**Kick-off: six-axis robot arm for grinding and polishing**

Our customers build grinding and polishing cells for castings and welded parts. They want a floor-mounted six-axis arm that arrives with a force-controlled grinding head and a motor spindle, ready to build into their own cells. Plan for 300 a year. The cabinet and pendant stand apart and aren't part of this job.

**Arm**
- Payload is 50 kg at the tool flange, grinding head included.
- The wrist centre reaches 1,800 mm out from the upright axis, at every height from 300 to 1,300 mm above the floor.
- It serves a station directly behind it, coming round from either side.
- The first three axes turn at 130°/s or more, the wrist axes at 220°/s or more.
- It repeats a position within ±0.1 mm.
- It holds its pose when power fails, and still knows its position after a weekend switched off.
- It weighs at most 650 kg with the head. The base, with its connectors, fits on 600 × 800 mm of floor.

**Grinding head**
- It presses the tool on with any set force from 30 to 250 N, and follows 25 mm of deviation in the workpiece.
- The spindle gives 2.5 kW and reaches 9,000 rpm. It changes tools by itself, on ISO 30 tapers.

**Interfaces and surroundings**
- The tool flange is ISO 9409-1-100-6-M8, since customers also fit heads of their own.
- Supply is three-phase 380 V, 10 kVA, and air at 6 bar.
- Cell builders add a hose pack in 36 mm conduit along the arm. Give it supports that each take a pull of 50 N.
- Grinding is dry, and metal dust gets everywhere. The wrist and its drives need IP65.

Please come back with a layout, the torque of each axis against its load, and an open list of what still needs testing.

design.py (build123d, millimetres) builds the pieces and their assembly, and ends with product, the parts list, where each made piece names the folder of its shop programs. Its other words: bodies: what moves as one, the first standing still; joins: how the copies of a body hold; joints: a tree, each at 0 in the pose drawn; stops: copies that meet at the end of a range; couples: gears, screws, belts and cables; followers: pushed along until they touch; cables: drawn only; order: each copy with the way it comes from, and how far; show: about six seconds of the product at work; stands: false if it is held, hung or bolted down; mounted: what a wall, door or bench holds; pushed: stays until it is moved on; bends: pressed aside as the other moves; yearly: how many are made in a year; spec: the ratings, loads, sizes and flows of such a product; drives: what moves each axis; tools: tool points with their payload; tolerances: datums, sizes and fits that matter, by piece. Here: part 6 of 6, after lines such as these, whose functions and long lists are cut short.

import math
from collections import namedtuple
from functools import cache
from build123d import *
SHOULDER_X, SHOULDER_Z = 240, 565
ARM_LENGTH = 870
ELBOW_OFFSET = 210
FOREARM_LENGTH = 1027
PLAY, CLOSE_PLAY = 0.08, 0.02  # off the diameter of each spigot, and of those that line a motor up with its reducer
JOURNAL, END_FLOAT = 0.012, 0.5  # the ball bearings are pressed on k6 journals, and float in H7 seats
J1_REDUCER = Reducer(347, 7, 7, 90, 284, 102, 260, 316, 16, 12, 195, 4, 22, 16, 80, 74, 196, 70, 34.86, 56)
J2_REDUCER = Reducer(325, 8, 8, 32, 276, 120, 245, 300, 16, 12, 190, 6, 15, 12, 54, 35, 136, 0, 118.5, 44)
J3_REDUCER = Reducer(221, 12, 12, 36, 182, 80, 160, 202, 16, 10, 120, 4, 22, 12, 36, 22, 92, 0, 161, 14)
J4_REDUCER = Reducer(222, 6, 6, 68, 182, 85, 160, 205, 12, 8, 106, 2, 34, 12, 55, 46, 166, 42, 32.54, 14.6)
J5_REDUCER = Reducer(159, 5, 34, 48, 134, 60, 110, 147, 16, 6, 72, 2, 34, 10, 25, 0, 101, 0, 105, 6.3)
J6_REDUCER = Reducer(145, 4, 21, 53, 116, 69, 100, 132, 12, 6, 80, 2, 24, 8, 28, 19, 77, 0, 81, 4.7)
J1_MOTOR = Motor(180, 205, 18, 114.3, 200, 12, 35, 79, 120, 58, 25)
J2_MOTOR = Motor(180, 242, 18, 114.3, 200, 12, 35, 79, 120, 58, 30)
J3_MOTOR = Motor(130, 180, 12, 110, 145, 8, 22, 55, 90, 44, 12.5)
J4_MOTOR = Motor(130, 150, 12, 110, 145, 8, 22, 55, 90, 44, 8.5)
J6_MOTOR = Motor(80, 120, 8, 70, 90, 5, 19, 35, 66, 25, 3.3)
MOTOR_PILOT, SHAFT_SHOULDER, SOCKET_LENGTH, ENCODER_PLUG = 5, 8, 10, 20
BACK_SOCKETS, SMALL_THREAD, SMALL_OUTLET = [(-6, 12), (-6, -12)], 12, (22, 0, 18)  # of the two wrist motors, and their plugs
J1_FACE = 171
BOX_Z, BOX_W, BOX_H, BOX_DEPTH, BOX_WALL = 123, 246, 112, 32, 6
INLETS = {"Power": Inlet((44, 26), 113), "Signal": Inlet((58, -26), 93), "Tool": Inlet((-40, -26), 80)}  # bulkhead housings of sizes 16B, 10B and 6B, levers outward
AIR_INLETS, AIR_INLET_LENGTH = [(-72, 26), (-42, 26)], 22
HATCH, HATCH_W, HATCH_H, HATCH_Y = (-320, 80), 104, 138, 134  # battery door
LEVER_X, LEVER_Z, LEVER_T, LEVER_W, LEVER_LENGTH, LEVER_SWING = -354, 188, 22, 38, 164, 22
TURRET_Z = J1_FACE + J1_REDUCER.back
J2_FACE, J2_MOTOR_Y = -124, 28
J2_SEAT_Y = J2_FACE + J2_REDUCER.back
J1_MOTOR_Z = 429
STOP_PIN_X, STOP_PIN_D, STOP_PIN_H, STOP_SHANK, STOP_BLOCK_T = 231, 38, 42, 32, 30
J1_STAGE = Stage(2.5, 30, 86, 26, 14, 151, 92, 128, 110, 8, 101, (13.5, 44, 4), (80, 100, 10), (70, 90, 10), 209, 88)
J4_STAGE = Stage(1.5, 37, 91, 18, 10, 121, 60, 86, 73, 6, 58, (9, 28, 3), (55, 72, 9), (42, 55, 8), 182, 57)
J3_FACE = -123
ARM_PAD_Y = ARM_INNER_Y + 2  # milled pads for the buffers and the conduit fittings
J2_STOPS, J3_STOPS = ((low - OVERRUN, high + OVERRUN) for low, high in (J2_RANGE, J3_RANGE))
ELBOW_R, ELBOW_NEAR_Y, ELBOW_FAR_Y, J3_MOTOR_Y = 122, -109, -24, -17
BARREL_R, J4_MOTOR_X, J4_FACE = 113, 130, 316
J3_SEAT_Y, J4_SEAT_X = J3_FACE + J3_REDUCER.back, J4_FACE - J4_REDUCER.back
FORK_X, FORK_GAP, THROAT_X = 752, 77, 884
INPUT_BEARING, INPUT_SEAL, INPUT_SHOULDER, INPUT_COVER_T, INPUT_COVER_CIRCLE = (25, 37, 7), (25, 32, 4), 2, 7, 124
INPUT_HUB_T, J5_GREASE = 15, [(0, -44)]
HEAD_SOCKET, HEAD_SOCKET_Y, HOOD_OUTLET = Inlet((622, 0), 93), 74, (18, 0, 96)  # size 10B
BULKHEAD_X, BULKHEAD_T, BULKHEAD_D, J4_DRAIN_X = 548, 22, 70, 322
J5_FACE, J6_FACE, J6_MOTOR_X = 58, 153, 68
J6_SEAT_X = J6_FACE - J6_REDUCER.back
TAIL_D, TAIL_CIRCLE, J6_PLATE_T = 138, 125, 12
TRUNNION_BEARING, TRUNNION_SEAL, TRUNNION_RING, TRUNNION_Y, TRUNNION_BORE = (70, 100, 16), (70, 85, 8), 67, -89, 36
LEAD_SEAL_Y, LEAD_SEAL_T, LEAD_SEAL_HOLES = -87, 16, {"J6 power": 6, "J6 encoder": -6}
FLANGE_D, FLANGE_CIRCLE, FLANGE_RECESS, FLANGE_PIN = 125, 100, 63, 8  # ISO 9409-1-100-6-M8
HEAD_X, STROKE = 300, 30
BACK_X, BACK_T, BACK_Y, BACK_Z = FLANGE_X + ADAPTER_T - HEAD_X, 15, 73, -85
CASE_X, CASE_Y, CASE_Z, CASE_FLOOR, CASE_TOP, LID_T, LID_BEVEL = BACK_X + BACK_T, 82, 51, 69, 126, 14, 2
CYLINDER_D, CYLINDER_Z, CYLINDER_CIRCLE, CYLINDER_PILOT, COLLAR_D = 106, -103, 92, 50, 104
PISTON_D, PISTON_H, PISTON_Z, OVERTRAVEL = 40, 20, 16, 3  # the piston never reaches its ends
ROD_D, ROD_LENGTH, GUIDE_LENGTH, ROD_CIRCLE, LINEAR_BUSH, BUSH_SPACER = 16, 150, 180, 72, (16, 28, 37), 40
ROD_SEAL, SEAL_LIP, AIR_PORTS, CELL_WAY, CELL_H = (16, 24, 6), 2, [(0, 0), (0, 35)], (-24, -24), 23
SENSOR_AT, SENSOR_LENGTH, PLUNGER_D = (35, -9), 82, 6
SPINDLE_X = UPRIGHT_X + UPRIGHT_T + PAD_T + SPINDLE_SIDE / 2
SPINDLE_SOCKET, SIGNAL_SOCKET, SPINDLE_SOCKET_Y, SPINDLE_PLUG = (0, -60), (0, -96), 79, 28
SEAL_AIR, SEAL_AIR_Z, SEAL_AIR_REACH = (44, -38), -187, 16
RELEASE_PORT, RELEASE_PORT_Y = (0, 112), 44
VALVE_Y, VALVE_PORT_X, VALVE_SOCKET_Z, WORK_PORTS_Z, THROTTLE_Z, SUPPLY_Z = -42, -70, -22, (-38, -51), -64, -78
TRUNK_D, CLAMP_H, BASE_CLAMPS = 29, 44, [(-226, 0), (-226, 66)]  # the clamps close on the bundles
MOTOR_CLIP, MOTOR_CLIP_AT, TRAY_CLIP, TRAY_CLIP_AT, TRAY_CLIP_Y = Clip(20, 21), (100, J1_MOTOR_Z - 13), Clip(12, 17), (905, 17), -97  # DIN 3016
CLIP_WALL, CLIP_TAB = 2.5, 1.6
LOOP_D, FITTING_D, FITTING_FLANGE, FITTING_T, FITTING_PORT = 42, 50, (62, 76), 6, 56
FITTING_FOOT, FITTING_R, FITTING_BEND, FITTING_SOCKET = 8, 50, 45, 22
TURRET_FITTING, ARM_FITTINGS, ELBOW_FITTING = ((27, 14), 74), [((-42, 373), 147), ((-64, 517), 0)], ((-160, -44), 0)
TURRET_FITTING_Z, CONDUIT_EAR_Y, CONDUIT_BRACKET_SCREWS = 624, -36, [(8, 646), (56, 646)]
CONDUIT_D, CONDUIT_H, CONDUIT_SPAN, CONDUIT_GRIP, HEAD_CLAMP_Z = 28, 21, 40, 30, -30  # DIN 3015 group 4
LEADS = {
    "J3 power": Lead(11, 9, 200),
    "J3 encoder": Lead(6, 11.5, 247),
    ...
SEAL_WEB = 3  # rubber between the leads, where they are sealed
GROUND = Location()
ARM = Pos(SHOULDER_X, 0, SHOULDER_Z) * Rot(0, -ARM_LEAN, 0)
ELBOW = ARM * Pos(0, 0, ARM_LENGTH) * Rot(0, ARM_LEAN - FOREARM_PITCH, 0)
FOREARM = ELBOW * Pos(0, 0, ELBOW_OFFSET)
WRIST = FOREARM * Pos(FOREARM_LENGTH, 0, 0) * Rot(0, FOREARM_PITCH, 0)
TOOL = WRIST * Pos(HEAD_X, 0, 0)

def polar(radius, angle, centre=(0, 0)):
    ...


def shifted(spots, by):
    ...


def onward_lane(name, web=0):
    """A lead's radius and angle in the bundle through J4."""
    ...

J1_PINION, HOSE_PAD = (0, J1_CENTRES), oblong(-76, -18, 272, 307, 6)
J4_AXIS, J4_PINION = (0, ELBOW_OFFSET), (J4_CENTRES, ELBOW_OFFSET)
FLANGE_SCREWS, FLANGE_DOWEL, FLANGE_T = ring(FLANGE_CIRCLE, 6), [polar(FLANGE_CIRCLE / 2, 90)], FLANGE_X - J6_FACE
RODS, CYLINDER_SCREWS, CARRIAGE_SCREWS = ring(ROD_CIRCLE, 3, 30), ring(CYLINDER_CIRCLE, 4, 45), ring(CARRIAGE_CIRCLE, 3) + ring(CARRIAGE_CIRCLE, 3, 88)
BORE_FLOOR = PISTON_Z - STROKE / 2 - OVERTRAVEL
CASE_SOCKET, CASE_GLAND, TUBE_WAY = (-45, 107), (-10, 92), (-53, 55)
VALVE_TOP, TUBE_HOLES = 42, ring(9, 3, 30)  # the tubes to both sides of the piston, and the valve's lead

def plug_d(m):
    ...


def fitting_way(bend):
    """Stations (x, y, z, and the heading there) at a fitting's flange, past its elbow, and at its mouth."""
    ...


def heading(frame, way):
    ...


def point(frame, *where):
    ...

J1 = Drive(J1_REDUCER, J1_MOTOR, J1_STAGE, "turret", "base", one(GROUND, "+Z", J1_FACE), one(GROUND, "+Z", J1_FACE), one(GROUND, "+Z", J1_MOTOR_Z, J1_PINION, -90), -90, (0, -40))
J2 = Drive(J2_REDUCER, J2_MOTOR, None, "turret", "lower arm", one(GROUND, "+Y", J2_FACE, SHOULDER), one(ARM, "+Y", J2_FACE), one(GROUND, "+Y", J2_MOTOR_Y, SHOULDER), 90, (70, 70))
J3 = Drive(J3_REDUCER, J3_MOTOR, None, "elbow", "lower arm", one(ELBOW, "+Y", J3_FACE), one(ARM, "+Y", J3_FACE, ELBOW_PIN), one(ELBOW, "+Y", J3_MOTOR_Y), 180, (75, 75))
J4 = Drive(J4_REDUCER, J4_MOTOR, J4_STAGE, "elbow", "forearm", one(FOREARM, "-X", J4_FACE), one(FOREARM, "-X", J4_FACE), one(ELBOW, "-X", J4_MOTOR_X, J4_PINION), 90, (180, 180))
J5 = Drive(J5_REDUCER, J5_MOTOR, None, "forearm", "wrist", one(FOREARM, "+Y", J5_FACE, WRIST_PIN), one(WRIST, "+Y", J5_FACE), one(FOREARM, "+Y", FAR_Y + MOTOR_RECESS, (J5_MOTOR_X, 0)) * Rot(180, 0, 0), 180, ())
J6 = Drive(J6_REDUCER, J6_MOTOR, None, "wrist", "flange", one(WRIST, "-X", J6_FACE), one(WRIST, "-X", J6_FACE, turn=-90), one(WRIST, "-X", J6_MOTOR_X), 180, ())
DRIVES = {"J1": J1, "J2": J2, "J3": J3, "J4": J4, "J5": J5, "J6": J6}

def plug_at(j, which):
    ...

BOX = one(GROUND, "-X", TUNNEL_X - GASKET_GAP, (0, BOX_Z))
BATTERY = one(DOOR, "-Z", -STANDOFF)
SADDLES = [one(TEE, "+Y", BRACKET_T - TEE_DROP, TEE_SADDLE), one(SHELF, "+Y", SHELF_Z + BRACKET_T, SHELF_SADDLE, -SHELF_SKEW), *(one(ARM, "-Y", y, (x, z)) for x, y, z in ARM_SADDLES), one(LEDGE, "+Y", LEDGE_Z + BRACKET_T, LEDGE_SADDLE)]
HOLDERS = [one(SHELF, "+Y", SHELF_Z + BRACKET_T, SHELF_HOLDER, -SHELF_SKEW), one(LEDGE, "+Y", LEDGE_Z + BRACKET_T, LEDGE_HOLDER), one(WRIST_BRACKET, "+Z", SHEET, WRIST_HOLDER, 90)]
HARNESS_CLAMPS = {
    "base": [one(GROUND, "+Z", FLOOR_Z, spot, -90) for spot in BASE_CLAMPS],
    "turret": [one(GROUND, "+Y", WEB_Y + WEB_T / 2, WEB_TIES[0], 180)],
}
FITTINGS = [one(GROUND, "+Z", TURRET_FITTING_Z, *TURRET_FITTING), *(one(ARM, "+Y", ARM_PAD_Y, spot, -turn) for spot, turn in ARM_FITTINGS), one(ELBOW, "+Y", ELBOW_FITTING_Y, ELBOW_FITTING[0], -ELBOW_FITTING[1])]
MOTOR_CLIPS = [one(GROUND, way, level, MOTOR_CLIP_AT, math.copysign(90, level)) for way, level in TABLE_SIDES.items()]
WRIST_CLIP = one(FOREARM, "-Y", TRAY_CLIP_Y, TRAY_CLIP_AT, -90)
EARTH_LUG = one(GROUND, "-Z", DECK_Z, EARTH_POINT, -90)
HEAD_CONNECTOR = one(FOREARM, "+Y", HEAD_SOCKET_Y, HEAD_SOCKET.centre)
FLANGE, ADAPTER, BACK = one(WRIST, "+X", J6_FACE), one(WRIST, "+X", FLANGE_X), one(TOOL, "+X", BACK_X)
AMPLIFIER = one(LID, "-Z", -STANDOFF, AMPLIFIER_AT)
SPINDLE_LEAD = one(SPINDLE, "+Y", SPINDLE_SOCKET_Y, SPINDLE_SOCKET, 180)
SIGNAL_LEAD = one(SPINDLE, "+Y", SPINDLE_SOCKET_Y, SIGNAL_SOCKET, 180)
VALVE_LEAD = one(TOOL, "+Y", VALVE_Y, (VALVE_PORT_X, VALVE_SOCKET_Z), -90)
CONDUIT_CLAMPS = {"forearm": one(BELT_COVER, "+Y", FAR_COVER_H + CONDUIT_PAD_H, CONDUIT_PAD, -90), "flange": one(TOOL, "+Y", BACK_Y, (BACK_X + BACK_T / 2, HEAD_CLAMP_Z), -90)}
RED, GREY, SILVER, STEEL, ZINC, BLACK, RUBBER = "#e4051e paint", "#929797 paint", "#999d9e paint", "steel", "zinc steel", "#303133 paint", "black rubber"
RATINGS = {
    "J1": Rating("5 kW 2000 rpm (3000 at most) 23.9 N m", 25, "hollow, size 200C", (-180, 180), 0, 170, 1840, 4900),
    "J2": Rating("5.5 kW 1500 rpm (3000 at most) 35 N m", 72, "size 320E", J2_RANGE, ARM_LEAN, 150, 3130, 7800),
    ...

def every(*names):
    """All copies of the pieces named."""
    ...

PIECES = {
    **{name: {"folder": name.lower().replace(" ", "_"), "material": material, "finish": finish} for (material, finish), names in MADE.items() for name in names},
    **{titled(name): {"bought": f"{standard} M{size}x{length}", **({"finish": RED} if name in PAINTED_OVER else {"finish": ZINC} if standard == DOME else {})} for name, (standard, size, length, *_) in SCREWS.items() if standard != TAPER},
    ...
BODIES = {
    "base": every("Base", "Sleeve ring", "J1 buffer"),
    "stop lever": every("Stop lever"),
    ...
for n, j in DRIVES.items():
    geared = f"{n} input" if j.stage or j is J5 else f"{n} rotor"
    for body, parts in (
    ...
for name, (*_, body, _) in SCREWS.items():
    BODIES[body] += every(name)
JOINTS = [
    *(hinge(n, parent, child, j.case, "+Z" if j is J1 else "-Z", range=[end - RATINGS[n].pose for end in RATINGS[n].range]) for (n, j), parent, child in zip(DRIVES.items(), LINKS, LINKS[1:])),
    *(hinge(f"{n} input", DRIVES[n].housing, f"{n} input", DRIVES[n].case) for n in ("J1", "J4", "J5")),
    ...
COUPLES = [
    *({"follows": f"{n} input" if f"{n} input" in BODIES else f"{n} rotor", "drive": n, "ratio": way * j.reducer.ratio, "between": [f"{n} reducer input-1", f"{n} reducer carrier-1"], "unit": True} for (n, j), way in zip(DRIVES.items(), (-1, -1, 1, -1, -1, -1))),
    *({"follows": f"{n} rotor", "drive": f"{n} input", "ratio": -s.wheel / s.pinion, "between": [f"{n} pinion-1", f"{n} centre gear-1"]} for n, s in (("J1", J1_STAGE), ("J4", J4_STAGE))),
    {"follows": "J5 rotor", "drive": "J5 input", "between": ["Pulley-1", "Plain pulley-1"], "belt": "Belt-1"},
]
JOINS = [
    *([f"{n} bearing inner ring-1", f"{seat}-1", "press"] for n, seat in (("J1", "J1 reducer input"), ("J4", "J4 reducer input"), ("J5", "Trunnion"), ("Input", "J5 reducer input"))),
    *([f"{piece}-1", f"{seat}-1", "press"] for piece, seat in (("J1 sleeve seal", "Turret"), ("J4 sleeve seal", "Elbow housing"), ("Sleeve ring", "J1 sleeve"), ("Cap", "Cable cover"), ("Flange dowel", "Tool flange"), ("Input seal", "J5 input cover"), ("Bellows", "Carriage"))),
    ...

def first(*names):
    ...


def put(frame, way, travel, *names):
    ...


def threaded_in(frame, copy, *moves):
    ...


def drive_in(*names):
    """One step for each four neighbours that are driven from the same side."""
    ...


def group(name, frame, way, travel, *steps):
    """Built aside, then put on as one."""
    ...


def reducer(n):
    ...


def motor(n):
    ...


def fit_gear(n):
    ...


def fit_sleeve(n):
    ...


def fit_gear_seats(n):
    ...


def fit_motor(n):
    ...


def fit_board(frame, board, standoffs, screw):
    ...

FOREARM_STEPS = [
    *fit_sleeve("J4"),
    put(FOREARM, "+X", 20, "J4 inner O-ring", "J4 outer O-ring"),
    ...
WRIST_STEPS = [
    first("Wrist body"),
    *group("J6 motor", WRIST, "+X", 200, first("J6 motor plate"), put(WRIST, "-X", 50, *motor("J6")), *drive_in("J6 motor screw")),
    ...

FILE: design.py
FORCE_UNIT_STEPS = [
    first("Cylinder"),
    *(put(TOOL, "-Z", 130, *names) for names in (every("Linear bush")[3:], ["Bush spacer"], every("Linear bush")[:3], ["Stroke sensor", "Sensor plunger"])),
    put(TOOL, "+Z", 80, "Rod seal"),
    *group("piston", TOOL, "+Z", 200, first("Piston"), put(TOOL, "+Z", 30, "Piston O-ring"), put(TOOL, "-Z", 20, "Rod O-ring"), put(TOOL, "-Z", 20, "Rod"), *drive_in("Piston screw")),
    put(TOOL, "-Z", 30, "Load cell"),
    put(TOOL, "-Z", 150, "Guide rod"),
    put(TOOL, "-Z", 70, "Stop washer"),
    put(TOOL, "-Z", 70, *every("Stroke bumper")[:3]),
    *group("bellows", TOOL, "-Z", 80, first("Bellows"), put(TOOL, "-Z", 20, "Bellows clamp-1"), put(TOOL, "+Z", 20, "Bellows clamp-2")),  # the ears are pinched once both cuffs are on
    put(TOOL, "-Z", 60, "Carriage"),
    *drive_in("Rod screw", "Plunger screw"),
    put(TOOL, "-Z", 40, *every("Stroke bumper")[3:]),
    put(TOOL, "-Z", 90, "Stop bolt"),
    put(TOOL, "+Z", 20, "Cylinder O-ring", "Port O-ring"),
    put(TOOL, "+Z", 30, "Valve case"),
    *drive_in("Air plug", "Cylinder screw"),
    put(TOOL, "+Z", 80, *every("Push-in fitting")[:2]),
    put(TOOL, "-Z", 20, "Valve grommet"),
    put(TOOL, "+Y", 20, "Bellows vent"),
]
BRACKET_STEPS = [
    first("Foot plate"),
    put(TOOL, "+Z", 30, *every("Head dowel")[2:6]),
    put(TOOL, "+Z", 30, "Upright"),
    put(TOOL, "-X", 200, "Gusset"),
    *drive_in("Upright screw", "Gusset screw"),
    *group("spindle pad", TOOL, "+X", 30, first("Spindle pad"), put(TOOL, "-X", 20, *every("Head dowel")[6:8]), put(TOOL, "+X", 20, *every("Head dowel")[8:])),
    put(TOOL, "+X", 30, "Spindle body", "Spindle flange", "Spindle nose", "Spindle shaft", "Spindle union"),
    *drive_in("Spindle screw"),
    put(TOOL, "+Y", 30, "Spindle power plug", "Spindle signal plug", "Release fitting"),
]
ORDER = [
    # J1 is built with the turret on a turning stand
    first("Turret"),
    *drive_in("Turret grease plug"),
    *fit_gear_seats("J1"),
    *group("J1 reducer", GROUND, "-Z", 160, *fit_sleeve("J1"), *fit_gear("J1")),
    *group("J1 stop", GROUND, "-Z", 100, first("Stop block"), put(GROUND, "-Z", 60, "Stop pin")),
    *drive_in("J1 case screw", "Stop block screw"),
    *group("base", GROUND, "-Z", 80, first("Base"), put(GROUND, "+Z", 40, "J1 buffer"), *drive_in("J1 buffer screw"), put(GROUND, "+Z", 40, "Stop lever"), put(GROUND, "+Z", 50, "Lever pin"), *drive_in("Lever screw", "J1 drain plug")),
    *drive_in("J1 carrier screw"),
    threaded_in(GROUND, "Sleeve ring-1", (0, 0, 24), (0, -220, 0)),
    put(GROUND, "-Z", 160, "Earth lug"),
    put(GROUND, "-Z", 160, "Earth washer"),
    *drive_in("Earth screw"),
    *(threaded_in(GROUND, clamp, (0, 0, 2), (150, 0, 0), (0, 0, -130)) for clamp in every("Harness clamp")[:2]),
    put(GROUND, "+Y", 60, "Harness clamp-3"),
    put(GROUND, "+Z", 140, "Conduit bracket"),
    put(GROUND, "-Z", 30, "Floor cover"),
    *drive_in("Base clamp screw", "Turret clamp screw", "Conduit bracket screw", "Floor cover screw"),
    *fit_motor("J1"),
    # J2 and the lower arm
    put(GROUND, "-Y", 60, "J2 case O-ring"),
    put(GROUND, "-Y", 140, *reducer("J2")),
    *drive_in("J2 case screw"),
    *fit_motor("J2"),
    *group("lower arm", GROUND, "-Y", 80, first("Lower arm"), put(GROUND, "+Y", 50, "J2 buffer", "J3 buffer"), *drive_in("J2 buffer screw", "J3 buffer screw")),
    *drive_in("J2 carrier screw"),
    # J3 and J4 on a bench
    *group(
        "upper arm", GROUND, "+Y", 120,
        first("Elbow housing"),
        *drive_in("Elbow grease plug"),
        put(GROUND, "+Y", 40, "Harness bracket"),
        *drive_in("Harness bracket screw"),
        *fit_gear_seats("J4"),
        *group("forearm", FOREARM, "+X", 160, *FOREARM_STEPS),
        *drive_in("J4 case screw"),
        *fit_motor("J4"),
        put(GROUND, "-Y", 60, "J3 case O-ring"),
        put(GROUND, "-Y", 110, *reducer("J3")),
        *drive_in("J3 case screw"),
        *fit_motor("J3"),
    ),
    *drive_in("J3 carrier screw"),
    # wrist
    *group("wrist", FOREARM, "+X", 240, *WRIST_STEPS),
    put(GROUND, "+Y", 40, "J5 case O-ring"),
    *group("J5 reducer", GROUND, "+Y", 80, first(*reducer("J5")), put(GROUND, "+Y", 60, "Input bearing outer ring", "Input bearing inner ring"), put(GROUND, "-Y", 20, "J5 outer O-ring", "J5 drain O-ring")),
    put(GROUND, "+Y", 60, "J5 sealing washer"),
    *drive_in("J5 case screw", "J5 carrier screw"),
    put(GROUND, "-Y", 70, "Trunnion O-ring"),
    put(GROUND, "-Y", 60, "Trunnion seal"),
    *group("trunnion", GROUND, "-Y", 70, first("Trunnion"), put(GROUND, "+Y", 50, "J5 bearing outer ring", "J5 bearing inner ring")),
    *drive_in("Trunnion screw"),
    *group("input cover", GROUND, "+Y", 60, first("J5 input cover"), put(GROUND, "-Y", 30, "Input seal", "Input cover O-ring")),
    *drive_in("Input cover screw", "J5 grease plug"),
    threaded_in(FOREARM, "Bulkhead seal-1", (210, 0, 0), (0, 180, 0)),
    *group("J5 motor", GROUND, "+Y", 190, first("J5 motor plate"), put(GROUND, "-Y", 50, *motor("J5")), *drive_in("J5 motor screw")),
    put(GROUND, "-Y", 100, "J5 power plug", "J5 encoder plug"),
    put(GROUND, "+Y", 40, "Pulley", "Plain pulley"),
    *drive_in("J5 rotor set screw", "J5 input set screw"),
    put(GROUND, "+Y", 40, "Belt"),  # looped round the motor's pulley, slid onto the plain one, then tensioned
    *drive_in("J5 plate screw"),
    # harness, covers and brackets; the harness is laid into its clamps before the floor and tail covers are shut
    *(put(place, "+Z", 30, copy) for place, copy in zip(FITTINGS, every("Conduit elbow", "Conduit flange"))),
    *(put(place, "+Z", 40, copy) for place, copy in zip((*MOTOR_CLIPS, WRIST_CLIP), every("Motor lead clip", "Wrist lead clip"))),
    put(GROUND, "+Z", 160, "Turret fitting screw"),
    *drive_in("Arm fitting screw", "Elbow fitting screw", "Motor clip screw", "Wrist clip screw"),
    put(GROUND, "-Y", 50, "Lead seal"),
    put(GROUND, "+Y", 60, "Belt cover gasket"),
    put(FOREARM, "-X", 30, "Harness grommet"),
    put(GROUND, "-Y", 20, "Cable cover gasket"),
    put(GROUND, "+Y", 60, "Belt cover", "Door gasket", "Head socket"),
    put(GROUND, "-Y", 130, "Cable cover", "Shoulder cover", "Elbow cover", "Turret bracket", "Elbow bracket", "Hose bush"),
    put(GROUND, "-Y", 70, "Cap", "Bush clamp"),
    *group("tee bracket", GROUND, "-X", 60, first("Tee bracket"), put(GROUND, "+Z", 25, "Hose saddle-1"), *drive_in("Tee saddle screw")),
    put(GROUND, "-X", 60, "Box gasket"),
    put(GROUND, "-X", 60, "Connector box"),
    put(GROUND, "-X", 40, "Power connector", "Signal connector", "Tool connector", "Air inlet"),
    *group("socket", ELBOW, (-0.6, 0, 0.8), 160, first("Socket bracket"), put(ELBOW, "-X", 30, "User socket"), put(ELBOW, "+X", 30, "Socket nut")),
    *group("battery door", GROUND, "+Y", 50, first("Battery door"), *fit_board(BATTERY, "Battery board", every("Standoff")[:4], "Battery board screw")),
    *drive_in("Belt cover screw", "Cable cover screw", "Well cover screw", "Bush clamp screw", "Turret bracket screw", "Elbow bracket screw", "Box screw", "Inlet screw", "Head socket screw", "Door screw"),
    *(put(place, "+Z", 25, copy) for place, copy in zip(SADDLES[1:] + HOLDERS[:2], every("Hose saddle", "Conduit holder")[1:])),
    *drive_in("Turret saddle screw", "Arm saddle screw", "Elbow saddle screw", "Turret holder screw", "Elbow holder screw"),
    # grinding head
    put(TOOL, "+X", 30, "Tool adapter"),
    *group("wrist bracket", TOOL, "-Y", 40, first("Wrist bracket"), put(TOOL, "-Y", 20, "Conduit holder-3"), *drive_in("Flange holder screw"), put(TOOL, "+Y", 20, "Bracket spacer")),
    *drive_in("Adapter screw", "Spacer screw"),
    *group("back plate", TOOL, "+X", 30, first("Back plate"), put(TOOL, "+X", 20, *every("Head dowel")[:2])),
    *drive_in("Back plate screw"),
    put(TOOL, "+X", 30, "Proportional valve"),
    *drive_in("Valve screw"),
    put(TOOL, "+Y", 30, "Supply fitting", "Seal air throttle", "Valve plug", *every("Push-in fitting")[2:]),
    *group("force unit", TOOL, "+X", 120, *FORCE_UNIT_STEPS),
    *drive_in("Valve case screw"),
    put(TOOL, "+Z", 50, "Lid gasket"),
    *group("lid", TOOL, "+Z", 50, first("Case lid"), *fit_board(AMPLIFIER, "Amplifier board", every("Standoff")[4:], "Amplifier screw")),
    put(TOOL, "-Y", 30, "Breather"),
    put(TOOL, "+Y", 30, "Cable gland"),
    *drive_in("Lid screw"),
    *group("spindle bracket", TOOL, "-Z", 200, *BRACKET_STEPS),
    *drive_in("Foot plate screw"),
    put(GROUND, "+Y", 40, "Head plug", "Conduit clamp"),
    *drive_in("Forearm conduit screw", "Flange conduit screw"),
]


# ---------------------------------------------------------------- harness
FRAMES = {"base": GROUND, "turret": GROUND, "lower arm": ARM, "elbow": ELBOW, "forearm": FOREARM, "wrist": WRIST, "flange": TOOL, "carriage": TOOL}


def run(body, *stations, frame=None):
    """Stations (x, y, z, and the heading there) in a body's own frame, or in that of one of its pieces."""
    frame = frame or FRAMES[body]
    return [[body, point(frame, *s[:3]), heading(frame, tuple(Vector(s[3:]).normalized()))] for s in stations]


def backward(stations):
    return [[body, spot, [-v for v in way]] for body, spot, way in stations[::-1]]


def lane(stations, radius, angle):
    """One cable's place in a bundle that follows the stations without twist."""
    side, before, through = Vector(0, *polar(radius, angle)), Vector(1, 0, 0), []
    for body, spot, way in stations:
        if before.cross(Vector(way)).length > 1e-6:
            side = side.rotate(Axis((0, 0, 0), before.cross(Vector(way))), before.get_angle(Vector(way)))
        before = Vector(way)
        through.append([body, point(Pos(side), *spot), way])
    return through


def from_box(spot, depth):
    return [["base", point(BOX, *spot, BOX_DEPTH - depth), heading(BOX, "-Z")]]


def inlet(name, y, z):
    return from_box(shifted([(y, z)], INLETS[name].centre)[0], 14)


def into_plug(body, place, d):
    return [[body, point(place, 1.65 * d, 0, 1.5 * d), heading(place, "-X")]]


def plugged(j, which):
    return into_plug(j.housing, plug_at(j, which), ENCODER_PLUG if which else plug_d(j.motor))


def into_small_plug(body, place):
    return [[body, point(place, *SMALL_OUTLET), heading(place, "-X")]]


def clamped(body, k=0):
    return [[body, point(HARNESS_CLAMPS[body][k], 0, 0, CLAMP_H), heading(HARNESS_CLAMPS[body][k], "+Y")]]


def clipped(body, place, c, offset, way=1):
    return run(body, *((c.reach + offset, way * y, c.bore / 2 + CLIP_WALL, 0, way, 0) for y in (-6, 6)), frame=place)


def cable(d, *runs, finish=RUBBER):
    return {"d": d, "finish": finish, "through": sum(runs, [])}


# The leads are robot cable for 360 degrees of twist a metre. The trunk twists in the J1 sleeve. At J2 and J3 a self-supporting polyamide
# conduit carries it, in a bow behind the arm that touches nothing and keeps a radius of about 120 mm over the whole range.
J2_OUT, J2_IN, J3_OUT, J3_IN = (run(body, *fitting_way(bend), frame=place) for body, bend, place in zip(("turret", "lower arm", "lower arm", "elbow"), (FITTING_BEND, FITTING_BEND, 0, 0), FITTINGS))
J2_BOW = run("turret", (-9, 354, 870, -0.55, 0.35, 0.75)) + run("lower arm", (-220, 250, 520, 0.05, -1, 0.2), (-151, 45, 463, 0.5, -0.75, -0.5))
J3_BOW = run("lower arm", (-132, 245, 495, -0.35, 0.9, 0.3)) + run("elbow", (-222, 322, -165, 0, -0.45, 0.9))
UP_J1 = run("base", (0, 0, 175, 0, 0, 1)) + run("turret", (0, 0, 390, 0, 0, 1))

PORT_SPAN = Vector(*ARM_FITTINGS[1][0]) - Vector(*ARM_FITTINGS[0][0])
U_TURN = Vector(*ARM_FITTINGS[0][0]) + PORT_SPAN / 2
TO_ELBOW = (
    clamped("base")
    + run("base", (-95, 0, 70, 1, 0, 0.15))
    + UP_J1
    + clamped("turret")
    + run("turret", (*TURRET_FITTING[0], TURRET_FITTING_Z - 16, 0, 0, 1))
    + J2_OUT + J2_BOW + backward(J2_IN)
    + run("lower arm", (0, 0, 0, 0, 0, -1), frame=FITTINGS[1])
    + run("lower arm", (U_TURN.X, ARM_PAD_Y - PORT_SPAN.length / 2, U_TURN.Y, PORT_SPAN.X, 0, PORT_SPAN.Y))
    + run("lower arm", (0, 0, 0, 0, 0, 1), frame=FITTINGS[2])
    + J3_OUT + J3_BOW + backward(J3_IN)
    + run("elbow", (0, 0, 0, 0, 0, -1), frame=FITTINGS[3])
    + run("elbow", (-150, -29, 8, 0.2, 0, 1))
)
# Nothing holds the bundle between the elbow's fitting and the forearm's bulkhead: J4 twists it over a whole metre.
THROUGH_J4 = run("elbow", (-70, 8, 156, 0.9, 0, 1), (105, 0, ELBOW_OFFSET, 1, 0, 0)) + run("forearm", (322, 0, 0, 1, 0, 0), (392, -36, -14, 1, -0.3, -0.9), (424, 0, -45, 0.3, 1, 0), (454, 40, -4, 0.7, 0.1, 1), (497, 19, 15, 1, -0.8, -0.35))
BULKHEAD = run("forearm", *((x, 0, 0, 1, 0, 0) for x in (BULKHEAD_X - 6, BULKHEAD_X + BULKHEAD_T + 5)))
# The head's leads run in a corrugated conduit, clamped to belt cover and back plate, with a loop that pays out for J5 and J6.
CONDUIT = (
    [["forearm", point(HEAD_CONNECTOR, *HOOD_OUTLET), heading(HEAD_CONNECTOR, (0.707, 0, 0.707))]]
    + [["forearm", point(CONDUIT_CLAMPS["forearm"], 0, y, CONDUIT_H), heading(FOREARM, "+X")] for y in (-110, 8)]
    + run("forearm", (960, 305, -12, -0.1, 1, -0.25), (944, 400, -38, 0, 1, -0.35), (1012, 488, -104, 1, 0, -0.5))
    + run("flange", (-184, 395, -78, 0, -1, 0.3), (-197, 196, -40, 0, -1, 0.15))
    + [["flange", point(CONDUIT_CLAMPS["flange"], 0, y, CONDUIT_H), heading(TOOL, "+X")] for y in (-8, 18)]
)


def trunk(name):
    return lane(TO_ELBOW, LEADS[name].radius, LEADS[name].angle)


def to_forearm(name):
    return trunk(name) + lane(THROUGH_J4, *onward_lane(name)) + lane(BULKHEAD, *onward_lane(name, SEAL_WEB))


def to_turret(clamp_lane, sleeve_lane):
    return lane(clamped("base", 1), *clamp_lane) + lane(UP_J1, *sleeve_lane)


def to_j5(which):
    return into_small_plug("forearm", plug_at(J5, which))


def to_j6(which):
    """Past the J5 motor, through the tray's clip, round a turn of slack under the cover, and through the seal in the trunnion."""
    name = ("J6 power", "J6 encoder")[which]
    z, y = BACK_SOCKETS[which][1], -141 - 8 * which
    tray = run("forearm", (690, -24, 2.4 * z, 1, -0.6, 0), (770, -90, 2.6 * z, 1, -0.5, 0)) + clipped("forearm", WRIST_CLIP, TRAY_CLIP, math.copysign((TRAY_CLIP.bore - LEADS[name].d) / 2, -z))
    slack = run("forearm", (1020, y + 8, -30, 1, -0.2, 0), (1070, y, 27, 0, 0, 1), (1046, y, 52, -1, 0, 0), (1022, y + 1, 28, 0, 0.2, -1))
    channel = run("wrist", *((0, LEAD_SEAL_Y - depth, LEAD_SEAL_HOLES[name], 0, 1, 0) for depth in (LEAD_SEAL_T, -12)), (-27, -48, z / 2, -1, 0, 0), (-68, -48, z, -1, 0, 0))
    return tray + slack + channel + into_small_plug("wrist", plug_at(J6, which))


def into_head_socket(x, z):
    return run("forearm", (HEAD_SOCKET.centre[0] + x, HEAD_SOCKET_Y - 14, z, 0, 1, 0))


def from_conduit(y, z):
    return run("flange", (BACK_X + BACK_T / 2 + 18, BACK_Y + CONDUIT_H + y, HEAD_CLAMP_Z + z, 1, 0, 0))


def at_valve(z, height, way=-1):
    return run("flange", (VALVE_PORT_X, VALVE_Y + height, z, 0, way, 0))


def down_to_valve(k, z):
    x, y = shifted(TUBE_HOLES, TUBE_WAY)[k]
    return run("flange", (x, y, CASE_FLOOR, 0, 0, -1), (x, y, CASE_Z - 8, 0, 0, -1), (VALVE_PORT_X, 8, z, 0, -1, -0.3))


def air_tube(d, *runs):
    return cable(d, *runs, finish="black plastic")


# Supply. The cabinet is left out: it holds the six servo drives, the spindle's inverter, the fuses of every rail, the tool release
# valve, and the stop buttons, whose two channels cut the drives and drop the brakes. Its leads end at the base's three connectors.
#   power connector   400 V PWM from the drives: J1 36 A and J2 52 A peak, 21 A lasting (4 mm2, D14), J3 28 A (2.5 mm2, D11), J4 14 A
#                     (1.5 mm2, D9), J5 and J6 8 A (0.75 mm2, D7); each cable has an earth core, and a pair from its drive's 24 V 1 A
#                     brake output; the base has an earth wire of its own (6 mm2, D4)
#   signal connector  5 V 0.2 A, serial data and PTC from each drive to its encoder (D6, D5); 3.6 V 0.3 mA from the battery board (D4)
#   tool connector    380 V 8 A and earth from the inverter to the spindle (1.5 mm2, D10), and six pairs (D7), both to the head's connector.
#                     Four pairs go on to the amplifier board (D7): 24 V 0.5 A, valve command, force and stroke, each signal with a return
#                     of its own. The board feeds the valve (D4) and, at 5 V, the load cell and the stroke sensor (D3). Two pairs and
#                     the 24 V go on to the spindle (D5): its PTC and its two clamp sensors, which trip the inverter and lock the release
#   air inlets        6 bar to the valve (D6), from it to both sides of the piston (D4) and, throttled, to the spindle's seal (D4);
#                     6 bar, switched, to the tool release (D6)
CABLES = [
    cable(14, inlet("Power", 12, -4), to_turret((7.2, 90), (22, 70)), run("turret", (-64, 26, 445, -1, 0.55, 0.1)), clipped("turret", MOTOR_CLIPS[0], MOTOR_CLIP, -3), run("turret", (-143, 163, 452, -1, 0.2, 0.5)), plugged(J1, 0)),
    cable(6, inlet("Signal", -6, 8), to_turret((10, 180), (19, 112)), run("turret", (-62, 16, 458, -1, 0.6, 0.1)), clipped("turret", MOTOR_CLIPS[0], MOTOR_CLIP, 7), run("turret", (-136, 205, 560, 0, 0.5, 1)), plugged(J1, 1)),
    cable(14, inlet("Power", 30, -4), to_turret((7.2, 270), (22, 0)), run("turret", (50, 28, 445, 1, 0.2, 0)), clipped("turret", MOTOR_CLIPS[1], MOTOR_CLIP, -3, -1), plugged(J2, 0)),
    cable(6, inlet("Signal", 10, 8), to_turret((10, 0), (19, 35)), run("turret", (52, 30, 460, 1, 0.3, 0)), clipped("turret", MOTOR_CLIPS[1], MOTOR_CLIP, 7, -1), plugged(J2, 1)),
    cable(11, inlet("Power", -18, -9), trunk("J3 power"), run("elbow", (-128, 66, 92, 0, 1, 0)), plugged(J3, 0)),
    cable(6, inlet("Signal", -12, -2), trunk("J3 encoder"), run("elbow", (-135, 100, 112, 0, 1, 0)), plugged(J3, 1)),
    cable(9, inlet("Power", -4, -10), trunk("J4 power"), plugged(J4, 0)),
    cable(6, inlet("Signal", -2, -2), trunk("J4 encoder"), plugged(J4, 1)),
    cable(7, inlet("Power", -24, 3), to_forearm("J5 power"), to_j5(0)),
    cable(5, inlet("Signal", -16, 8), to_forearm("J5 encoder"), to_j5(1)),
    cable(7, inlet("Power", -12, 3), to_forearm("J6 power"), to_j6(0)),
    cable(5, inlet("Signal", -24, -2), to_forearm("J6 encoder"), to_j6(1)),
    cable(10, inlet("Tool", 10, 6), to_forearm("spindle"), into_head_socket(20, 0)),
    cable(7, inlet("Tool", -10, 6), to_forearm("signal"), into_head_socket(3, -6)),
    air_tube(6, from_box(AIR_INLETS[1], AIR_INLET_LENGTH), to_forearm("air"), into_head_socket(-16, -4)),
    air_tube(6, from_box(AIR_INLETS[0], AIR_INLET_LENGTH), to_forearm("release"), into_head_socket(-16, 9)),
    cable(LOOP_D, J2_OUT[-1:], J2_BOW, backward(J2_IN[-1:]), finish="black plastic"),
    cable(LOOP_D, J3_OUT[-1:], J3_BOW, backward(J3_IN[-1:]), finish="black plastic"),
    cable(CONDUIT_D, CONDUIT, finish="black plastic"),
    cable(10, from_conduit(6, -2), run("flange", (25, 112, -92, 1, 0.1, 0)), into_plug("carriage", SPINDLE_LEAD, SPINDLE_PLUG)),
    cable(5, from_conduit(0, -8), run("flange", (45, 98, -125, 1, 0, 0)), into_small_plug("carriage", SIGNAL_LEAD)),
    cable(7, from_conduit(3, 7), run("flange", (-16, 136, 45, 0.2, 0.3, 1), *((CASE_GLAND[0], CASE_Y + y, CASE_GLAND[1], 0, -1, 0) for y in (26, -16)), (22, 0, 82, 0, -1, 0), (12, -32, 108, 0, 0, 1))),
    air_tube(6, from_conduit(-7, -4), run("flange", (-44, 68, -54, 0, -1, -0.6), (-68, 14, -76, -0.2, -1, -0.1)), at_valve(SUPPLY_Z, 16)),
    air_tube(6, from_conduit(-6, 4), run("flange", (50, 96, -74, 1, 0, 0)), run("carriage", (SPINDLE_X - 38, 105, 20, 0.2, 0, 1), (SPINDLE_X, RELEASE_PORT_Y + 16, RELEASE_PORT[1], 0, -1, 0))),
    air_tube(
        4,
        at_valve(THROTTLE_Z, 18, 1),
        run("flange", (-66, 36, -92, 0.4, 1, -0.6), (10, 84, -138, 1, 0, -0.4)),
        run("carriage", (SPINDLE_X, 66, SEAL_AIR_Z, 1, -0.4, 0), (SPINDLE_X + 76, -20, SEAL_AIR_Z, 0, -1, 0), (SPINDLE_X + SEAL_AIR[0] + SEAL_AIR_REACH, SEAL_AIR[1], SEAL_AIR_Z, -1, 0, 0)),
    ),
    air_tube(4, run("flange", (*AIR_PORTS[0], CASE_FLOOR + 14, 0, 0, 1), (-20, 20, 103, -1, 1, 0)), down_to_valve(2, WORK_PORTS_Z[0] + 6), at_valve(WORK_PORTS_Z[0], 14)),
    air_tube(4, run("flange", (*AIR_PORTS[1], CASE_FLOOR + 14, 0, 0, 1), (-22, 45, 104, -2, 1, 0)), down_to_valve(0, WORK_PORTS_Z[1] + 6), at_valve(WORK_PORTS_Z[1], 14)),
    cable(4, run("flange", (-4.5, -18, 108, 0, 0, -1), (-26, 4, 90, -1, 1, 0)), down_to_valve(1, 22), into_small_plug("flange", VALVE_LEAD)),
    cable(3, run("carriage", (*polar(16, 225), -143, -1, -1, 0), (*CELL_WAY, -125, 0, 0, 1)), run("flange", (*CELL_WAY, CASE_FLOOR - 3, 0, 0, 1), (10, -34, 90, 1, 0, 0), (42, 4, 82, 0, 1, 0), (12, 24, 108, 0, 0, 1))),
    cable(3, run("flange", (*SENSOR_AT, CYLINDER_Z + SENSOR_LENGTH, 0, 0, 1), (*SENSOR_AT, CASE_FLOOR, 0, 0, 1), (18, -7, 108, 0, 0, 1))),
    cable(4, inlet("Signal", 22, 0), run("base", (-340, 90, 80, 0.4, 0.2, -1), (HATCH[0] + 15, HATCH_Y - 17, HATCH[1] - 40, 0, 1, 0))),
    cable(4, inlet("Power", -34, -9), run("base", (-300, -50, 105, 1, -0.3, 0), (-165, -10, 112, 0.5, 1, 0.3), (-146, 6, 127, 1, 0, 0.5)), [["base", point(EARTH_LUG, 22, 0, 3.2), heading(EARTH_LUG, "-X")]], finish="green and yellow plastic"),
]


def seat(spot, d, size="H8", **more):
    return {"at": spot, "d": d, "size": size, "ra": 1.6, **more}


def in_line(spot, d, size="H7"):
    return seat(spot, d, size, position=0.03)


def track(z, d):
    return seat([0, 0, z], d, "h8", ra=0.4)


# Registers of the reducers and motors, seats of the ball bearings, bushes and shaft seals, and the seals' tracks (DIN 3760).
# A position keeps a shaft in line, or a gear's centre distance; the seats of a directly coupled motor and its reducer
# are finished in one set-up (in the turret they are ground), and lie 0.03 off each other's axis at most.
SEATS = {
    "Base": [seat([0, 0, J1_FACE + 2], J1_REDUCER.carrier)],
    "Turret": [
        seat([0, 0, TURRET_Z + 7], J1_REDUCER.spigot, position=0.07),
        seat([0, 0, J1_FACE + J1_REDUCER.quill_end - 5], J1_STAGE.bearing[1], "H7", position=0.04),
        seat([0, 0, J1_FACE + J1_REDUCER.quill_end + 6], J1_STAGE.seal[1], position=0.1),
        seat([*J1_PINION, J1_MOTOR_Z - 4], J1_MOTOR.spigot, position=0.06),
        in_line([SHOULDER_X, J2_SEAT_Y + 15, SHOULDER_Z], J2_REDUCER.spigot),
        in_line([SHOULDER_X, J2_MOTOR_Y - 4, SHOULDER_Z], J2_MOTOR.spigot),
    ],
    "Stop block": [seat([STOP_PIN_X, 0, -STOP_BLOCK_T / 2], STOP_SHANK, "H7")],
    "Lower arm": [seat([0, J2_FACE + 2, 0], J2_REDUCER.carrier), seat([0, J3_FACE + 2, ARM_LENGTH], J3_REDUCER.carrier)],
    "Elbow housing": [
        seat([0, J3_SEAT_Y + 15, 0], J3_REDUCER.spigot, "H7"),
        seat([0, J3_MOTOR_Y - 4, 0], J3_MOTOR.spigot, "H7", position=0.06),  # about the register, which is the datum
        seat([J4_SEAT_X - 7, *J4_AXIS], J4_REDUCER.spigot, position=0.06),
        seat([J4_FACE - J4_REDUCER.quill_end + 4, *J4_AXIS], J4_STAGE.bearing[1], "H7", position=0.04),
        seat([J4_FACE - J4_REDUCER.quill_end - 5, *J4_AXIS], J4_STAGE.seal[1], position=0.1),
        seat([J4_MOTOR_X + 4, *J4_PINION], J4_MOTOR.spigot, position=0.06),
    ],
    **{f"{n} sleeve": [track(j.reducer.quill_end + 2, j.reducer.hollow)] for n, j in DRIVES.items() if j.stage},
    "Forearm": [
        seat([J4_FACE - 2, 0, 0], J4_REDUCER.carrier),
        seat([FOREARM_LENGTH, FORK_GAP + 7, 0], J5_REDUCER.spigot),
        seat([FOREARM_LENGTH, TRUNNION_Y - 8, 0], TRUNNION_BEARING[1], "H7"),
        seat([FOREARM_LENGTH, TRUNNION_Y + 5, 0], TRUNNION_SEAL[1]),
    ],
    "J5 input cover": [seat([0, 0, -1], J5_REDUCER.spigot), seat([0, 0, INPUT_SHOULDER + 4], INPUT_BEARING[1], "H7"), seat([0, 0, INPUT_HUB_T - 3], INPUT_SEAL[1])],
    "Wrist body": [in_line([J6_SEAT_X - 7, 0, 0], J6_REDUCER.spigot), seat([0, J5_FACE + 1, 0], J5_REDUCER.carrier)],
    "J6 motor plate": [in_line([0, 0, J6_PLATE_T / 2], J6_REDUCER.spigot - CLOSE_PLAY, "js6"), in_line([0, 0, MOTOR_PILOT / 2], J6_MOTOR.spigot)],
    "Trunnion": [seat([0, 0, 28], TRUNNION_BEARING[0] + JOURNAL, "js6"), track(12, TRUNNION_SEAL[0] - PLAY / 2)],
    "Tool flange": [seat([0, 0, -1], J6_REDUCER.carrier, "H7"), seat([0, 0, FLANGE_T - 3], FLANGE_RECESS, "H7"), seat([*FLANGE_DOWEL[0], FLANGE_T - 4], FLANGE_PIN, "H7")],
    "Cylinder": [seat([0, 0, PISTON_Z], PISTON_D), *(seat([*spot, CYLINDER_Z + 20], LINEAR_BUSH[1], "H7") for spot in RODS)],
}
# The face and the register by which each link sits on the reducer that carries it. The elbow's are cut in one set-up with the
# J3 motor's seat, and are probed for its later set-ups.
DATUMS = {
    "Turret": [[0, -J1_REDUCER.rim / 2, TURRET_Z], [0, -J1_REDUCER.spigot / 2, TURRET_Z + 7]],
    "Elbow housing": [[x, J3_SEAT_Y + depth, z] for d, depth in ((J3_REDUCER.circle, 0), (J3_REDUCER.spigot, 15)) for x, z in [polar(d / 2, 45)]],
}

product = {
    "name": "Six-axis grinding and polishing robot arm, 50 kg",
    "yearly": 300,
    "pieces": PIECES,
    "bodies": BODIES,
    "joins": JOINS,
    "joints": JOINTS,
    "couples": COUPLES,
    # J1 stops at 182 degrees, where its pin has swung the lever onto a buffer. The buffers bear the drives' peak torque.
    # The controller brakes each axis within its range; after a crash at speed a buffer is renewed.
    "stops": [
        {"joint": "stroke", "at": STROKE / 2, "between": ["Carriage-1", "Stroke bumper-4"]},
        {"joint": "stroke", "at": -STROKE / 2, "between": ["Carriage-1", "Stroke bumper-1"]},
        *({"joint": "stop lever", "at": way * LEVER_SWING, "between": ["Stop lever-1", buffer]} for way, buffer in zip((1, -1), every("J1 buffer"))),
        *({"joint": "J2", "at": stop - RATINGS["J2"].pose, "between": [buffer, "Turret-1"]} for stop, buffer in zip(J2_STOPS, every("J2 buffer"))),
        *({"joint": "J3", "at": stop - RATINGS["J3"].pose, "between": ["Elbow housing-1", "J3 buffer-1"]} for stop in J3_STOPS),
    ],
    "followers": [{"joint": "stop lever", "between": ["Stop lever-1", "Stop pin-1"], "pushed": True}],
    "bends": [["Bellows-1", "Cylinder-1"], ["Bellows-1", "Bellows clamp-2"]],  # its upper cuff is clamped on the cylinder, and its folds take the stroke
    "drives": [
        *({"joint": n, "by": [f"{n} motor stator-1", f"{n} motor rotor-1"], "rated": r.rated, "peak": r.peak, "speed": r.speed, "brake": True} for n, r in RATINGS.items()),
        {"joint": "stroke", "by": ["Cylinder-1", "Piston-1"], "rated": 630, "peak": 630, "speed": 100},
        {"joint": "spindle", "by": ["Spindle body-1", "Spindle shaft-1"], "rated": 2.8, "peak": 4, "speed": 60000},
    ],
    "tools": [{"on": "Tool flange-1", "at": point(ADAPTER, 0, 0, 0), "payload_kg": 50}],
    "cables": CABLES,
    "order": ORDER,
    "show": [
        {"move": {"J1": -35, "J2": -45, "J3": -10, "J5": 55}, "seconds": 1.5},
        {"move": {"stroke": 15, "spindle": 1440}, "seconds": 0.5},
        {"move": {"J1": 25, "stroke": -10, "spindle": 5760}, "seconds": 1.5, "steady": True},
        {"move": {"J2": -58, "J3": 8, "J4": 40, "J5": 75, "J6": -70, "stroke": 10, "spindle": 9360}, "seconds": 1.3},
        {"move": {"J1": 0, "J2": 0, "J3": 0, "J4": 0, "J5": 0, "J6": 0, "stroke": 0}, "seconds": 1.5},
    ],
    "tolerances": {name: {"general": "ISO 2768-mK", "features": seats, **({"datums": DATUMS[name]} if name in DATUMS else {})} for name, seats in SEATS.items()},
    "stands": False,
    "mounted": ["Base-1"],
    "spec": {
        "grams": 560000,
        "volts": 380,
        "watts": 10000,
        "ip": 65,  # the wrist and its drives, from the forearm's bulkhead on; the cable ways before it are open
        "mates": [["Tool flange-1", "PCD 100"]],
        "flows": [{"of": "air", "bar": 6, "in": point(TOOL, *port, CASE_FLOOR + 12), "out": point(TOOL, 0, 14, z), "bore": 2} for port, z in zip(AIR_PORTS, (CASE_Z - 5, BORE_FLOOR + 7))],
    },
}
